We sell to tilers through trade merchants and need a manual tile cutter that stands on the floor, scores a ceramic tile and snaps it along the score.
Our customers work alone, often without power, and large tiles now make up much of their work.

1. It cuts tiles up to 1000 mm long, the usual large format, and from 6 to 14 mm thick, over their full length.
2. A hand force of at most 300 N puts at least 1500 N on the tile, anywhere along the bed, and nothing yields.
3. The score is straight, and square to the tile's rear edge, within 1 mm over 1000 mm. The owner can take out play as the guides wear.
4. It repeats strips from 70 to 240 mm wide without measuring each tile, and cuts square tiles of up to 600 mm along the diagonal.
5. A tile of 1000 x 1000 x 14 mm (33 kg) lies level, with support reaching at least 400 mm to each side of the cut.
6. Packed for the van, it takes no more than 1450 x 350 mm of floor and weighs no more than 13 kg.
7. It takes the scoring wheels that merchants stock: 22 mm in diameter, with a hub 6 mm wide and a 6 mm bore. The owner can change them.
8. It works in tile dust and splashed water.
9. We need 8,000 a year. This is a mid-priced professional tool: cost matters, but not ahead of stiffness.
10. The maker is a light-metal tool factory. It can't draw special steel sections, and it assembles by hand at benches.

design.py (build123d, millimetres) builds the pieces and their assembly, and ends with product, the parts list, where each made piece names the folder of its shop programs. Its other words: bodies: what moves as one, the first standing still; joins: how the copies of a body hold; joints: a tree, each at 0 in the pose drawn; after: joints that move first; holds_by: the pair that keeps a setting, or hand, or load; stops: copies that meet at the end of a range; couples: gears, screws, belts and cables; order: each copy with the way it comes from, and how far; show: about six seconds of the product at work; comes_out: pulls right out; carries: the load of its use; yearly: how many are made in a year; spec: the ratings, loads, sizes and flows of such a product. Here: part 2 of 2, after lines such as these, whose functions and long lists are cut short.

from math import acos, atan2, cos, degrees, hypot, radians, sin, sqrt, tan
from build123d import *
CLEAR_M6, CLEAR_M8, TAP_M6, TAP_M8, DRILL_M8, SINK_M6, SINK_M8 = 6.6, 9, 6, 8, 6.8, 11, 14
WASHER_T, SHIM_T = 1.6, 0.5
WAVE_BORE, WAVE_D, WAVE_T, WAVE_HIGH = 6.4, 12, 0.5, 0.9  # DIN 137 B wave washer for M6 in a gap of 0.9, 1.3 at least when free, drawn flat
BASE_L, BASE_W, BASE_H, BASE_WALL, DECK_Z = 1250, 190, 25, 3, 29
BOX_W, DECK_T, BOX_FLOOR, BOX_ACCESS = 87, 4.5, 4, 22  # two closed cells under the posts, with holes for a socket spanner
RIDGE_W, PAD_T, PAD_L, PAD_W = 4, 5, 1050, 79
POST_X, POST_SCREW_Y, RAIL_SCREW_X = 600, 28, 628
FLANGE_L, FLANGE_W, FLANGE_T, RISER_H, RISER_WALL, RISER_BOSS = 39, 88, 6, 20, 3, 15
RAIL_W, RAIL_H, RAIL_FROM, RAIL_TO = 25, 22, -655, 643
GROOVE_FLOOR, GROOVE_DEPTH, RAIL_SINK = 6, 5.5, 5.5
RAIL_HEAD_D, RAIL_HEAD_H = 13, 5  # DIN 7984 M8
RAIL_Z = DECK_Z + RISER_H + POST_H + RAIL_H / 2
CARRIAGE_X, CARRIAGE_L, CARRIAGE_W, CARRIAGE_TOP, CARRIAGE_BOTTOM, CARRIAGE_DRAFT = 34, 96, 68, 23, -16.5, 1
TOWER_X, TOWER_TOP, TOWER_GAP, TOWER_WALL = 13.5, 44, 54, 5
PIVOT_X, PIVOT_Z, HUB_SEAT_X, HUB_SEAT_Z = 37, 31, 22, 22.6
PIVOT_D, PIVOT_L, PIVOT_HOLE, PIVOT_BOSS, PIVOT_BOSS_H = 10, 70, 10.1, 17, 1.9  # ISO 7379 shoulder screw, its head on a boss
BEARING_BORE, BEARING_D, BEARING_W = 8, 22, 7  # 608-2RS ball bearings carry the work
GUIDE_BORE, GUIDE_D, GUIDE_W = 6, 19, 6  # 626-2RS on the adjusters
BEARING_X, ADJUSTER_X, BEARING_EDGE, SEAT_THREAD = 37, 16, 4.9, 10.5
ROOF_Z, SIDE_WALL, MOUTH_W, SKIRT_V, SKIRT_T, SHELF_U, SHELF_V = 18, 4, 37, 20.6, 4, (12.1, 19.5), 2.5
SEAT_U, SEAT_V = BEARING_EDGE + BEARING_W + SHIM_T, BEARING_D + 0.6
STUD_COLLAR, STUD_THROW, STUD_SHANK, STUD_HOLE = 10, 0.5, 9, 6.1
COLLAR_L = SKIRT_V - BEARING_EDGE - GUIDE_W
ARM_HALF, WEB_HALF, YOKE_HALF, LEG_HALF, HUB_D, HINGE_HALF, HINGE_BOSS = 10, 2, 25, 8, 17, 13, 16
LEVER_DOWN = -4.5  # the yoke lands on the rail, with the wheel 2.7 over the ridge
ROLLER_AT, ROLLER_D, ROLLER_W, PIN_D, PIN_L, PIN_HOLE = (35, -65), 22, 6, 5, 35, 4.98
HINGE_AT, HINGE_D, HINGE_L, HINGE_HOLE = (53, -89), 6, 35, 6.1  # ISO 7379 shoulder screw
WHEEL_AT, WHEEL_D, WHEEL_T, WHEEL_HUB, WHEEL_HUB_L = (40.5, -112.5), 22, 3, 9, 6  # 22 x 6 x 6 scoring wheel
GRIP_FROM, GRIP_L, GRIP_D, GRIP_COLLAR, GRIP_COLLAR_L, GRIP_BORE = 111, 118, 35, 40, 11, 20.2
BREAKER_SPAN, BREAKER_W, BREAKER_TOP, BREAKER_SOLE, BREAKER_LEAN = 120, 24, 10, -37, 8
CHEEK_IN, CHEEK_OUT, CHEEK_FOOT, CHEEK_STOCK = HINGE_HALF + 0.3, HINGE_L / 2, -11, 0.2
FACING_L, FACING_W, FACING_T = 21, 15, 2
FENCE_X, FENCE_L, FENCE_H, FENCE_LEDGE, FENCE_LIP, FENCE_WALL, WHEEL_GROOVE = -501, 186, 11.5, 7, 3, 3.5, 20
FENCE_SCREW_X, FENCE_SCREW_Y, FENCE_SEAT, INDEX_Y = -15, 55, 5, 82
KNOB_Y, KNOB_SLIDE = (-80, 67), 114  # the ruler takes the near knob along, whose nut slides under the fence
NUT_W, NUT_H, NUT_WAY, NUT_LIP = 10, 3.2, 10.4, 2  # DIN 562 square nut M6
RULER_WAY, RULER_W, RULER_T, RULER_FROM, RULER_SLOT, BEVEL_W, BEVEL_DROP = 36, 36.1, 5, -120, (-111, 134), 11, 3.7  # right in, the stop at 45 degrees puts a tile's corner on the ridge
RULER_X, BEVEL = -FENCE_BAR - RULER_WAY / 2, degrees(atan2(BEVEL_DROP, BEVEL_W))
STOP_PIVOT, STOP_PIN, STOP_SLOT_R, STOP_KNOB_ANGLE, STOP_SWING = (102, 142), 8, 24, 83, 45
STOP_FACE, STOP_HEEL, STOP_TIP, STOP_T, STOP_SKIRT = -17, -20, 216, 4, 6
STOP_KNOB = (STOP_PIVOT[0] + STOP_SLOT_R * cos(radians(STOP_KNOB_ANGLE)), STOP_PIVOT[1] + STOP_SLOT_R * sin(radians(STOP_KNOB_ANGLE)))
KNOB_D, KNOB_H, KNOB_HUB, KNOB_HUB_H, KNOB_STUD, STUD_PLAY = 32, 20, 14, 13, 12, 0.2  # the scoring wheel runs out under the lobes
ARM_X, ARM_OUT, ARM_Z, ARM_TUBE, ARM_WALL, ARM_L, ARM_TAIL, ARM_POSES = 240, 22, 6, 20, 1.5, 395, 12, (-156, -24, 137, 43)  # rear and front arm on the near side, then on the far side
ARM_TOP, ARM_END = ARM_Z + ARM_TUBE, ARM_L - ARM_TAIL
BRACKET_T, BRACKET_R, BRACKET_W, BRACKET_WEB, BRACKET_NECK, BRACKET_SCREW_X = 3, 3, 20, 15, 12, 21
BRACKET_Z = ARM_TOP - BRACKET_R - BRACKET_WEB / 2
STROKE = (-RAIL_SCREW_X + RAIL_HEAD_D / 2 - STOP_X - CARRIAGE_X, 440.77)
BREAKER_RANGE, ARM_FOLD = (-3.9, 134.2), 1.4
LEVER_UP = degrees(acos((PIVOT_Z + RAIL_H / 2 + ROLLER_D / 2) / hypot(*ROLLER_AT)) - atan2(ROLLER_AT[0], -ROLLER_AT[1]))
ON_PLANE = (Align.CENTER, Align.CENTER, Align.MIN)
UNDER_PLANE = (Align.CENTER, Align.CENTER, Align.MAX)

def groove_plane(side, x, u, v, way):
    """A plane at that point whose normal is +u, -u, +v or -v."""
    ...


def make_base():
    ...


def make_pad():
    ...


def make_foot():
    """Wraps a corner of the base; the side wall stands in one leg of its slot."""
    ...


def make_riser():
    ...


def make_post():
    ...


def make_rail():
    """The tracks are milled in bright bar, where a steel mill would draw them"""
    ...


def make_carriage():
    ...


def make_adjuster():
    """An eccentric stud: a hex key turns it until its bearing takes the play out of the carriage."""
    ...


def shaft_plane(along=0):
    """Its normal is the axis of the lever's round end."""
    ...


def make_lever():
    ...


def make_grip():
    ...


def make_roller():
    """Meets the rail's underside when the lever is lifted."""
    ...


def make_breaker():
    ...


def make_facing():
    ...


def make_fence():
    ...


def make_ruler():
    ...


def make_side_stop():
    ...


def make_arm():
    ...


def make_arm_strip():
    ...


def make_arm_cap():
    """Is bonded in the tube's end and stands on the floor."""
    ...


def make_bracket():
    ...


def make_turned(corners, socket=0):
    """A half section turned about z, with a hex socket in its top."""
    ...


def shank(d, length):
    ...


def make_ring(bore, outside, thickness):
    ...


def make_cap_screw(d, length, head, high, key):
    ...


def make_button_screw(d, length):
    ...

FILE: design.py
def make_shoulder_screw(d, length, thread, tail, neck, head, high, key):
    """ISO 7379, from the face under its head."""
    core = 0.39 * thread
    return make_turned([*shank(thread, length + tail)[:-1], (thread / 2, -length - neck), (core, -length - neck), (core, -length), (d / 2, -length),
                        (d / 2, 0), (head / 2, 0), (head / 2, high - 0.5), (head / 2 - 0.5, high), (0, high)], key)

def make_connector_bolt():
    return make_turned([*shank(6, 20)[:-1], (3, -2), (2.65, -2), (2.65, 0), (7.25, 0), (7.25, 1.1), (5.65, 2), (0, 2)], 4)


def make_pan_screw(length):
    with BuildPart() as screw:
        add(make_turned([*shank(6, length), (6, 0), (6, 4.6, 2.6), (0, 4.6)]))
        with Locations((0, 0, 4.6)), PolarLocations(0, 2, angular_range=180):
            Box(6.5, 1.2, 2.5, align=UNDER_PLANE, mode=Mode.SUBTRACT)
    return screw.part


def make_nut(d, flats, height, collar=0):
    with BuildPart() as nut:
        with BuildSketch():
            RegularPolygon(flats / 2, 6, major_radius=False)
        extrude(amount=height)
        add(make_turned([(0, 0), (flats / 2, 0), (0.6 * flats, 0.08 * flats), (0.6 * flats, height - 0.08 * flats), (flats / 2, height), (0, height)]), mode=Mode.INTERSECT)
        if collar:
            with Locations((0, 0, height)):
                Cone(0.47 * flats, 0.4 * flats, collar, align=ON_PLANE)
        if d:
            Hole(d / 2)
    return nut.part


def make_square_nut():
    with BuildPart() as nut:
        Box(NUT_W, NUT_W, NUT_H, align=UNDER_PLANE)
        Hole(TAP_M6 / 2)
    return nut.part


def make_bearing(bore, d, w, inner):
    """The inner ring, and the outer ring with the balls and both seals"""
    lip, seal = inner / 2 + 0.05, (d + inner) / 4
    return make_ring(bore, inner, w), make_turned([(lip, 0.3), (seal, 0.3), (seal, 0), (d / 2, 0), (d / 2, w), (seal, w), (seal, w - 0.3), (lip, w - 0.3)])


def make_wheel():
    bore, r, t = WHEEL_HUB / 2 + 0.03, WHEEL_D / 2, WHEEL_T / 2
    return make_turned([(bore, -2.7), (6.5, -2.7), (6.5, -t), (r - 1.2, -t), (r, 0), (r - 1.2, t), (6.5, t), (6.5, 2.7), (bore, 2.7)])


def make_knob():
    with BuildPart() as knob:
        with BuildSketch(Plane.XY.offset(KNOB_HUB_H)) as lobes:
            Circle(KNOB_D / 2)
            with PolarLocations(25, 3):
                Circle(15, mode=Mode.SUBTRACT)
            fillet(lobes.vertices(), 3)
        extrude(amount=KNOB_H - KNOB_HUB_H)
        fillet(knob.faces().filter_by(Axis.Z).edges(), 2.5)
        Cone(KNOB_HUB / 2 - 1, KNOB_HUB / 2 + 1, KNOB_HUB_H, align=ON_PLANE)
        add(make_turned([*shank(TAP_M6, KNOB_STUD), (0, 0)]))
    return knob.part


# Places
TOP, BOTTOM, NEAR, FAR = Rot(0, 0, 0), Rot(180, 0, 0), Rot(90, 0, 0), Rot(-90, 0, 0)  # the side from which a fastener comes
SIDES = (-1, 1)
AT_POSTS = [Pos(end * POST_X, 0, DECK_Z) * Rot(0, 0, 90 - 90 * end) for end in SIDES]
AT_POST_SCREWS = [Pos(end * POST_X, side * POST_SCREW_Y, DECK_Z) for end in SIDES for side in SIDES]
AT_FENCE = Pos(FENCE_X, 0, DECK_Z)
AT_FENCE_SCREWS = [AT_FENCE * Pos(FENCE_SCREW_X, side * FENCE_SCREW_Y) for side in SIDES]
AT_RULER = AT_FENCE * Pos(RULER_X, 0, FENCE_LEDGE + RULER_T)
AT_STOP = AT_RULER * Pos(*STOP_PIVOT)
AT_KNOBS = [*[AT_RULER * Pos(0, y) for y in KNOB_Y], AT_RULER * Pos(*STOP_KNOB, STOP_T)]
AT_SQUARE_NUTS = [AT_FENCE * Pos(RULER_X, y, FENCE_LEDGE - NUT_LIP) for y in KNOB_Y]
ARM_PLACES = [(end * ARM_X, side) for side in SIDES for end in SIDES]
AT_BRACKETS = [Pos(x, side * BASE_W / 2, BRACKET_Z) * Rot(0, 0, 90 - 90 * side) for x, side in ARM_PLACES]
AT_BRACKET_SCREWS = [at * Pos(end * BRACKET_SCREW_X, 0) for at in AT_BRACKETS for end in SIDES]
AT_ARMS = [Pos(x, side * (BASE_W / 2 + ARM_OUT)) * Rot(0, 0, pose) for (x, side), pose in zip(ARM_PLACES, ARM_POSES)]
AT_CARRIAGE = Pos(CARRIAGE_X, 0, RAIL_Z)
AT_SEATS = [AT_CARRIAGE * groove_plane(side, x, SEAT_U, BEARING_D / 2, "-u").location for side in SIDES for x in (-BEARING_X, BEARING_X)]
AT_ADJUSTERS = [AT_CARRIAGE * groove_plane(side, ADJUSTER_X, GUIDE_D / 2, SKIRT_V, "+v").location for side in SIDES]
AT_BEARINGS = [at * Pos(0, 0, SHIM_T) for at in AT_SEATS] + [at * Pos(-STUD_THROW, 0, -COLLAR_L - GUIDE_W) for at in AT_ADJUSTERS]
AT_LEVER = AT_CARRIAGE * Pos(PIVOT_X, 0, PIVOT_Z)
AT_ROLLER, AT_WHEEL, AT_HINGE = (AT_LEVER * Pos(x, 0, z) for x, z in (ROLLER_AT, WHEEL_AT, HINGE_AT))
AT_BREAKER = AT_HINGE * Rot(0, BREAKER_LEAN, 0)

if __name__ == "__main__":
    pad, foot, riser, post, adjuster, facing = make_pad(), make_foot(), make_riser(), make_post(), make_adjuster(), make_facing()
    arm, strip, cap, bracket, knob = make_arm(), make_arm_strip(), make_arm_cap(), make_bracket(), make_knob()
    post_screw, fence_screw = make_cap_screw(8, 45, 13, 8, 6), make_cap_screw(6, 16, 10, 6, 5)
    bearing_screw, bracket_screw, arm_screw = make_button_screw(8, 16), make_pan_screw(12), make_connector_bolt()
    nut_8, nut_6, thin_nut, lock_nut, square_nut = make_nut(8, 13, 6.8), make_nut(6, 10, 5.2), make_nut(6, 10, 3), make_nut(6, 10, 5.2, 1.8), make_square_nut()
    washer_8, washer_6, wave = make_ring(8.4, 16, WASHER_T), make_ring(6.4, 12, WASHER_T), make_ring(WAVE_BORE, WAVE_D, WAVE_T)
    shim, pivot_shim = make_ring(8.06, 14, SHIM_T), make_ring(10.06, 16, SHIM_T)
    inner_ring, outer_ring = make_bearing(BEARING_BORE, BEARING_D, BEARING_W, 12.5)
    guide_inner, guide_outer = make_bearing(GUIDE_BORE, GUIDE_D, GUIDE_W, 10.2)
    corners = [(-1, -1), (1, -1), (1, 1), (-1, 1)]
    assembly = Compound(children=[
        Pos(0, 0, DECK_Z) * make_base(),  # Base-1
        *[Pos(x * BASE_L / 2, y * BASE_W / 2) * Rot(0, 0, 90 * k) * foot for k, (x, y) in enumerate(corners)],  # Foot
        *[AT_FENCE * Pos(PAD_L / 2, side * (RIDGE_W + PAD_W) / 2) * pad for side in SIDES],  # Pad
        *[at * riser for at in AT_POSTS],  # Riser
        *[at * Pos(0, 0, RISER_H) * post for at in AT_POSTS],  # Post
        *[at * Pos(0, 0, RISER_H + FLANGE_T) * washer_8 for at in AT_POST_SCREWS],  # Post washer
        *[at * Pos(0, 0, -DECK_T) * BOTTOM * washer_8 for at in AT_POST_SCREWS],  # Post washer
        *[at * Pos(0, 0, RISER_H + FLANGE_T + WASHER_T) * post_screw for at in AT_POST_SCREWS],  # Post screw

        *[at * Pos(0, 0, -DECK_T - WASHER_T) * BOTTOM * nut_8 for at in AT_POST_SCREWS],  # Post nut

        Pos(0, 0, RAIL_Z) * make_rail(),  # Rail-1
        Pos(-RAIL_SCREW_X, 0, RAIL_Z + RAIL_H / 2) * make_cap_screw(8, 35, RAIL_HEAD_D, RAIL_HEAD_H, 5),  # Rail screw-1
        Pos(RAIL_SCREW_X, 0, RAIL_Z + RAIL_H / 2 - RAIL_SINK) * make_cap_screw(8, 30, RAIL_HEAD_D, RAIL_HEAD_H, 5),  # Sunk rail screw-1
        AT_CARRIAGE * make_carriage(),  # Carriage-1
        *[at * shim for at in AT_SEATS],  # Bearing shim
        *[at * inner_ring for at in AT_BEARINGS[:4]],  # Bearing inner ring
        *[at * outer_ring for at in AT_BEARINGS[:4]],  # Bearing outer ring
        *[at * guide_inner for at in AT_BEARINGS[4:]],  # Guide inner ring
        *[at * guide_outer for at in AT_BEARINGS[4:]],  # Guide outer ring
        *[at * Pos(0, 0, SHIM_T + BEARING_W) * bearing_screw for at in AT_SEATS],  # Bearing screw
        *[at * adjuster for at in AT_ADJUSTERS],  # Adjuster
        *[at * Pos(0, 0, SKIRT_T) * thin_nut for at in AT_ADJUSTERS],  # Thin nut
        AT_LEVER * make_lever(),  # Lever-1
        *[AT_LEVER * way * Pos(0, 0, TOWER_GAP / 2 - SHIM_T) * pivot_shim for way in (NEAR, FAR)],  # Pivot shim
        AT_LEVER * FAR * Pos(0, 0, PIVOT_L - CARRIAGE_W / 2) * make_shoulder_screw(PIVOT_D, PIVOT_L, 8, 13, 2.8, 16, 7, 5),  # Pivot bolt-1
        AT_LEVER * NEAR * Pos(0, 0, CARRIAGE_W / 2) * Rot(0, 0, 30) * make_nut(8, 13, 6.8, 2.4),  # Pivot nut-1
        AT_LEVER * shaft_plane(GRIP_FROM).location * make_grip(),  # Grip-1
        AT_ROLLER * NEAR * make_roller(),  # Stop roller-1
        AT_ROLLER * FAR * Pos(0, 0, YOKE_HALF - PIN_L) * make_turned([(0, 0), (2, 0), (2.5, 0.5), (2.5, PIN_L - 0.5), (2, PIN_L), (0, PIN_L)]),  # Roller pin-1
        AT_WHEEL * NEAR * make_wheel(),  # Scoring wheel-1
        AT_WHEEL * NEAR * Pos(0, 0, -WHEEL_HUB_L / 2) * make_ring(6.05, WHEEL_HUB, WHEEL_HUB_L),  # Wheel hub-1
        AT_WHEEL * NEAR * Pos(0, 0, LEG_HALF) * make_button_screw(6, 20),  # Wheel axle-1
        AT_WHEEL * FAR * Pos(0, 0, LEG_HALF) * thin_nut,  # Thin nut-3
        AT_BREAKER * make_breaker(),  # Breaker foot-1
        *[AT_BREAKER * Pos(0, side * (BREAKER_SPAN - FACING_W - 1) / 2, BREAKER_SOLE) * facing for side in SIDES],  # Facing
        *[AT_BREAKER * way * Pos(0, 0, CHEEK_IN - WAVE_T) * wave for way in (NEAR, FAR)],  # Wave washer
        AT_BREAKER * NEAR * Pos(0, 0, CHEEK_OUT) * make_shoulder_screw(HINGE_D, HINGE_L, 5, 9.5, 2.4, 10, 4.5, 3),  # Hinge screw-1
        AT_BREAKER * FAR * Pos(0, 0, CHEEK_OUT) * make_nut(5, 8, 4.7, 1.5),  # Hinge nut-1
        AT_FENCE * make_fence(),  # Fence-1
        *[at * Pos(0, 0, FENCE_SEAT) * fence_screw for at in AT_FENCE_SCREWS],  # Fence screw
        *[at * Pos(0, 0, -BASE_WALL) * BOTTOM * nut_6 for at in AT_FENCE_SCREWS],  # Nut
        *[at * square_nut for at in AT_SQUARE_NUTS],  # Square nut
        AT_RULER * make_ruler(),  # Ruler-1
        AT_STOP * make_side_stop(),  # Side stop-1
        *[at * washer_6 for at in AT_KNOBS],  # Knob washer
        *[at * Pos(0, 0, WASHER_T) * Rot(0, 0, 75) * knob for at in AT_KNOBS],  # Knob
        *[at * bracket for at in AT_BRACKETS],  # Bracket
        *[at * FAR * Pos(0, 0, BRACKET_T) * bracket_screw for at in AT_BRACKET_SCREWS],  # Bracket screw
        *[at * NEAR * Pos(0, 0, BASE_WALL) * nut_6 for at in AT_BRACKET_SCREWS],  # Nut
        *[at * Pos(0, 0, ARM_Z + ARM_TUBE / 2) * arm for at in AT_ARMS],  # Arm
        *[at * Pos(0, 0, ARM_TOP) * strip for at in AT_ARMS],  # Arm strip
        *[at * Pos(ARM_END, 0) * cap for at in AT_ARMS],  # Arm cap
        *[at * Pos(0, 0, ARM_TOP + BRACKET_T) * arm_screw for at in AT_ARMS],  # Arm screw
        *[at * Pos(0, 0, ARM_TOP - ARM_WALL) * BOTTOM * wave for at in AT_ARMS],  # Wave washer
        *[at * Pos(0, 0, ARM_TOP - ARM_WALL - WAVE_HIGH) * BOTTOM * lock_nut for at in AT_ARMS],  # Arm nut
    ])


def copies(name, *numbers):
    return [f"{name}-{n}" for n in numbers]


def point(place):
    return list(place.position)


def normal(place, length=1):
    return list(Plane(place).z_dir * length)


def put(names, way, travel):
    return {"put": [names] if isinstance(names, str) else names, "from": way, "travel": travel}


def made(name, material, finish, **more):
    return {name: {"folder": name.lower().replace(" ", "_"), "material": material, "finish": finish, **more}}


def zinc(name):
    return {"bought": name, "finish": "zinc steel"}


def threaded(name, material, d, pitch, start, end, male=True):
    return {**zinc(name), "material": material, "threads": [{"male": male, "d": d, "pitch": pitch, "from": [0, 0, start], "to": [0, 0, end]}]}


def shim_ring(size, grams):
    return {"bought": f"shim ring {size} x {SHIM_T}, steel, DIN 988", "material": "steel strip, cold rolled", "finish": "steel", "grams": grams}


def bearing(n):
    kind, n = ("Bearing", n) if n <= 4 else ("Guide", n - 4)
    return [f"{kind} inner ring-{n}", f"{kind} outer ring-{n}"]


UP, DOWN, FRONT, BACK, LEFT, RIGHT = [0, 0, 1], [0, 0, -1], [0, -1, 0], [0, 1, 0], [-1, 0, 0], [1, 0, 0]
TURQUOISE, BLACK, CAST = "#35c4cf paint", "black paint", "aluminium A380"
WHEEL = {"bought": "carbide scoring wheel 22 x 6 x 6 with ball-bearing hub", "material": "steel", "finish": "blackened steel"}
BEARING, GUIDE = ({"bought": f"BEARING {size}-2RS", "material": "bearing steel 100Cr6", "finish": "steel"} for size in (608, 626))
KNOB_JOINTS, KNOB_OUT = ["near knob", "far knob", "stop knob"], 11 * 360
ARM_JOINTS = ["near rear arm", "near front arm", "far rear arm", "far front arm"]
SCORING = {"lever": LEVER_DOWN, "breaker": 120}

product = {
    "name": "Manual tile cutter, 1000 mm",
    "yearly": 8000,
    "pieces": {
        **made("Base", "aluminium 6063-T6", TURQUOISE), **made("Pad", "foam", "black rubber"), **made("Foot", "rubber", "black rubber"),
        **made("Riser", CAST, BLACK), **made("Post", CAST, BLACK), **made("Rail", "steel C45", "blackened steel"),
        **made("Carriage", CAST, BLACK), **made("Lever", CAST, TURQUOISE),
        **made("Adjuster", "steel C45", "zinc steel", threads=[{"male": True, "d": TAP_M6, "pitch": 1, "from": [0, 0, STUD_SHANK], "to": [0, 0, 2]}]),
        **made("Grip", "rubber", "black rubber"), **made("Stop roller", "acetal (POM)", "light grey plastic"),
        **made("Breaker foot", CAST, TURQUOISE), **made("Facing", "rubber", "black rubber"),
        **made("Fence", CAST, "aluminium"), **made("Ruler", CAST, "aluminium"), **made("Side stop", CAST, "aluminium"),
        **made("Arm", "aluminium 6063-T6", "aluminium"), **made("Arm strip", "foam", "black rubber"), **made("Arm cap", "ABS", "black plastic"),
        **made("Bracket", "structural steel S355", BLACK),
        "Post screw": zinc("ISO4762 M8x45"), "Post washer": {"bought": "ISO7089 M8"}, "Post nut": {"bought": "ISO4032 M8"},
        "Rail screw": threaded("low head cap screw DIN 7984 M8x35, 10.9", "bolt steel 23MnB4", 8, 1.25, -13, -35),
        "Sunk rail screw": threaded("low head cap screw DIN 7984 M8x30, 10.9", "bolt steel 23MnB4", 8, 1.25, -8, -30),
        "Fence screw": zinc("ISO4762 M6x16"), "Nut": {"bought": "ISO4032 M6"},
        "Square nut": threaded("square nut DIN 562 M6", "mild steel S235", 6, 1, 0, -NUT_H, male=False),
        "Bearing inner ring": BEARING, "Bearing outer ring": BEARING, "Guide inner ring": GUIDE, "Guide outer ring": GUIDE,
        "Bearing screw": {"bought": "ISO7380 M8x16"}, "Bearing shim": shim_ring("8 x 14", 0.4), "Thin nut": {"bought": "ISO4035 M6"},
        "Pivot bolt": threaded("shoulder screw 10 x 70, M8, ISO 7379, 12.9", "alloy steel 12.9", 8, 1.25, -PIVOT_L - 2.8, -PIVOT_L - 13),
        "Pivot nut": {"bought": "ISO7040 M8"}, "Pivot shim": shim_ring("10 x 16", 0.5),
        "Roller pin": {"bought": "ISO2338 5x35"}, "Scoring wheel": WHEEL, "Wheel hub": WHEEL, "Wheel axle": zinc("ISO7380 M6x20"),
        "Hinge screw": threaded("shoulder screw 6 x 35, M5, ISO 7379, 12.9", "alloy steel 12.9", 5, 0.8, -HINGE_L - 2.4, -HINGE_L - 9.5),
        "Hinge nut": {"bought": "ISO7040 M5"},
        "Wave washer": {"bought": "DIN137 M6"},
        "Knob": {"bought": "three-lobe knob 32, M6x12 stud", "material": "PA6-GF30", "finish": "black plastic", "grams": 14,
                 "threads": [{"male": True, "d": 6, "pitch": 1, "from": [0, 0, 0], "to": [0, 0, -KNOB_STUD]}]},
        "Knob washer": {"bought": "ISO7089 M6"}, "Bracket screw": {"bought": "ISO7045 M6x12"},
        "Arm screw": threaded("furniture connector bolt M6 x 20, 4 mm hex socket, zinc steel", "zinc steel", 6, 1, -2, -20),
        "Arm nut": {"bought": "ISO7040 M6"},  # drawn up until the wave washer gives the arm its friction
    },
    "bodies": {  # washers are free on their screws, and an adjuster turns while its nut is loose
        "frame": ["Base-1"],
        "carriage": ["Carriage-1", "Pivot bolt-1", "Pivot nut-1", *copies("Pivot shim", 1, 2), *copies("Adjuster", 1, 2), *copies("Thin nut", 1, 2),
                     *copies("Bearing shim", 1, 2, 3, 4), *copies("Bearing screw", 1, 2, 3, 4), *[bearing(n)[0] for n in range(1, 7)]],
        **{f"bearing {n}": [bearing(n)[1]] for n in range(1, 7)},
        "lever": ["Lever-1", "Grip-1", "Roller pin-1", "Wheel hub-1", "Wheel axle-1", "Thin nut-3"],
        "roller": ["Stop roller-1"],
        "wheel": ["Scoring wheel-1"],
        "breaker": ["Breaker foot-1", *copies("Facing", 1, 2), *copies("Wave washer", 1, 2), "Hinge screw-1", "Hinge nut-1"],
        "near nut": ["Square nut-1"],
        "ruler": ["Ruler-1"],
        "side stop": ["Side stop-1"],
        **{name: [f"Knob-{n}", f"Knob washer-{n}"] for n, name in enumerate(KNOB_JOINTS, 1)},
        **{name: [f"Arm-{n}", f"Arm strip-{n}", f"Arm cap-{n}"] for n, name in enumerate(ARM_JOINTS, 1)},
    },
    "joins": [
        *[[name, "Base-1", "glue"] for name in copies("Pad", 1, 2) + copies("Foot", 1, 2, 3, 4)],
        *[[name, "Breaker foot-1", "glue"] for name in copies("Facing", 1, 2)],
        *[[f"Arm strip-{n}", f"Arm-{n}", "glue"] for n in (1, 2, 3, 4)],
        *[[f"Arm cap-{n}", f"Arm-{n}", "glue"] for n in (1, 2, 3, 4)],
        *[[bearing(n + 4)[0], f"Adjuster-{n}", "press"] for n in (1, 2)],
        ["Grip-1", "Lever-1", "press"], ["Roller pin-1", "Lever-1", "press"],
    ],
    "joints": [
        {"name": "carriage", "type": "slide", "on": "frame", "moves": "carriage", "at": point(AT_CARRIAGE), "axis": RIGHT, "range": STROKE,
         "after": SCORING},  # the operator's end shifts with the pose of lever and foot
        *[{"name": f"bearing {n}", "type": "hinge", "on": "carriage", "moves": f"bearing {n}", "at": point(at), "axis": normal(at)} for n, at in enumerate(AT_BEARINGS, 1)],
        {"name": "lever", "type": "hinge", "on": "carriage", "moves": "lever", "at": point(AT_LEVER), "axis": FRONT, "range": [LEVER_DOWN, LEVER_UP],
         "after": {"breaker": 100}, "holds_by": "hand"},  # with the foot down, it rests on the pads at 0
        {"name": "roller", "type": "hinge", "on": "lever", "moves": "roller", "at": point(AT_ROLLER), "axis": FRONT},
        {"name": "wheel", "type": "hinge", "on": "lever", "moves": "wheel", "at": point(AT_WHEEL), "axis": FRONT},
        {"name": "breaker", "type": "hinge", "on": "lever", "moves": "breaker", "at": point(AT_HINGE), "axis": FRONT, "range": BREAKER_RANGE,
         "after": {"lever": 8}, "holds_by": ["Wave washer-1", "Lever-1"]},
        {"name": "near nut", "type": "slide", "on": "frame", "moves": "near nut", "at": point(AT_SQUARE_NUTS[0]), "axis": BACK,
         "range": [-STUD_PLAY, KNOB_SLIDE + STUD_PLAY], "after": {"near knob": 180}, "holds_by": ["Square nut-1", "Fence-1"]},
        {"name": "ruler", "type": "slide", "on": "frame", "moves": "ruler", "at": point(AT_RULER), "axis": BACK,
         "range": [KNOB_Y[1] - RULER_SLOT[1] - STUD_PLAY, KNOB_Y[0] + KNOB_SLIDE - RULER_SLOT[0] + STUD_PLAY], "holds_by": ["Knob washer-2", "Ruler-1"],
         "after": {"near knob": 180, "far knob": 180, "near nut": KNOB_SLIDE}},
        {"name": "side stop", "type": "hinge", "on": "ruler", "moves": "side stop", "at": point(AT_STOP), "axis": UP,
         "range": [0, STOP_SWING], "after": {"stop knob": 180}, "holds_by": ["Knob washer-3", "Side stop-1"]},
        *[{"name": name, "type": "screw", "on": on, "moves": name, "at": point(at), "axis": UP, "pitch": 1, "range": [0, KNOB_OUT], "comes_out": True}
          for name, on, at in zip(KNOB_JOINTS, ("near nut", "frame", "ruler"), AT_KNOBS)],
        *[{"name": name, "type": "hinge", "on": "frame", "moves": name, "at": point(at), "axis": [0, 0, side],
           "range": [-abs(pose) - ARM_FOLD, 180 + ARM_FOLD - abs(pose)], "holds_by": [f"Wave washer-{n + 2}", f"Arm-{n}"]}
          for n, (name, at, (_, side), pose) in enumerate(zip(ARM_JOINTS, AT_ARMS, ARM_PLACES, ARM_POSES), 1)],
    ],
    "couples": [{"follows": f"bearing {n}", "drive": "carriage", "between": [bearing(n)[1], "Rail-1"], "friction": True} for n in range(1, 7)],
    "stops": [
        {"joint": "carriage", "at": STROKE[0], "between": ["Carriage-1", "Rail screw-1"]},
        {"joint": "carriage", "at": STROKE[1], "between": ["Breaker foot-1", "Post-2"]},
        {"joint": "lever", "at": LEVER_UP, "between": ["Stop roller-1", "Rail-1"]},
        {"joint": "lever", "at": LEVER_DOWN, "between": ["Lever-1", "Rail-1"]},
        *[{"joint": "side stop", "at": at, "between": ["Side stop-1", "Knob-3"]} for at in (0, STOP_SWING)],
        *[{"joint": "breaker", "at": at, "between": ["Breaker foot-1", "Lever-1"]} for at in BREAKER_RANGE],
    ],
    "order": [
        {"put": ["Base-1"]}, put(copies("Foot", 1, 2, 3, 4), DOWN, 25), put(copies("Pad", 1, 2), UP, 15),
        put(copies("Riser", 1, 2), UP, 15), put(copies("Post", 1, 2), UP, 20), put(copies("Post washer", 1, 2, 3, 4), UP, 80),
        put(copies("Post screw", 1, 2, 3, 4), UP, 120), put(copies("Post washer", 5, 6, 7, 8), DOWN, 30), put(copies("Post nut", 1, 2, 3, 4), DOWN, 30),
        {"group": "gauge", "steps": [
            {"put": ["Fence-1"]}, put(copies("Square nut", 1, 2), DOWN, 15), put("Ruler-1", UP, 15), put("Side stop-1", UP, 15),
            put(copies("Knob washer", 1, 2, 3), UP, 15), put(copies("Knob", 1, 2, 3), UP, 20)]},
        *[step for n, way, back in ((1, FRONT, BACK), (2, FRONT, BACK), (3, BACK, FRONT), (4, BACK, FRONT)) for step in (
            put(f"Bracket-{n}", way, 15), put(copies("Bracket screw", 2 * n - 1, 2 * n), way, 40),
            {"put": copies("Nut", 2 * n + 1, 2 * n + 2), "path": [[0, 12 * back[1], 0], [0, 0, -30]]},
            put(f"Arm-{n}", way, 40), put(f"Arm screw-{n}", UP, 30), put(f"Wave washer-{n + 2}", DOWN, 30), put(f"Arm nut-{n}", DOWN, 30),
            put(f"Arm cap-{n}", list(Plane(AT_ARMS[n - 1]).x_dir), 25), put(f"Arm strip-{n}", UP, 15))],
        put("@gauge", UP, 20), put(copies("Fence screw", 1, 2), UP, 30), put(copies("Nut", 1, 2), DOWN, 30),  # the side stop lies over an arm
        *[{"group": f"adjuster {n}", "steps": [{"put": [f"Adjuster-{n}"]}, put(bearing(n + 4), normal(at, -1), 10)]} for n, at in enumerate(AT_ADJUSTERS, 1)],
        {"group": "breaker", "steps": [{"put": ["Breaker foot-1"]}, put(copies("Facing", 1, 2), DOWN, 10)]},
        {"group": "lever", "steps": [
            {"put": ["Lever-1"]}, put("Grip-1", list(shaft_plane().z_dir), 120), put("Stop roller-1", LEFT, 30), put("Roller pin-1", BACK, 40),
            put(["Scoring wheel-1", "Wheel hub-1"], DOWN, 25), put("Wheel axle-1", FRONT, 30), put("Thin nut-3", BACK, 20),
            put("Wave washer-1", FRONT, 15), put("Wave washer-2", BACK, 15), put("@breaker", RIGHT, 45), put("Hinge screw-1", FRONT, 60), put("Hinge nut-1", BACK, 20)]},
        {"group": "head", "steps": [
            {"put": ["Carriage-1"]},
            *[step for n, at in enumerate(AT_ADJUSTERS, 1) for step in (
                {"put": [f"@adjuster {n}"], "path": [normal(at, -STUD_SHANK - 0.6), normal(AT_SEATS[2 * n - 1], 8.5), [50, 0, 0]]}, put(f"Thin nut-{n}", normal(at), 15))],
            *[step for n, at in enumerate(AT_SEATS, 1) for step in (
                put(f"Bearing shim-{n}", normal(at), 50), put(bearing(n), normal(at), 50), put(f"Bearing screw-{n}", normal(at), 60))],
            put("@lever", RIGHT, 50), put(copies("Pivot shim", 1, 2), UP, 40), put("Pivot bolt-1", BACK, 90), put("Pivot nut-1", FRONT, 20),
            put("Rail-1", LEFT, 700)]},
        put("@head", UP, 120), put(["Rail screw-1", "Sunk rail screw-1"], UP, 40),
    ],
    "show": [
        {"move": {"lever": 14, "near rear arm": -65, "near front arm": 65, "far rear arm": -47, "far front arm": 47}, "seconds": 0.8},
        {"move": {"breaker": 100, "carriage": 400}, "seconds": 1},
        {"move": {"lever": 4}, "seconds": 0.4},
        {"move": {"carriage": -620}, "seconds": 2, "steady": True},
        {"move": {"lever": 15, "carriage": -590}, "seconds": 0.5},
        {"move": {"breaker": -3}, "seconds": 0.6},
        {"move": {"lever": 9}, "seconds": 0.7},
    ],
    "carries": [{"on": copies("Pad", 1, 2), "newtons": 330}],  # a tile of 1000 x 1000 x 14
    "spec": {
        "size": [1300, None, 284], "grams": 12200,
        "loads": [{"joint": "lever", "newtons": 300}],
    },
}
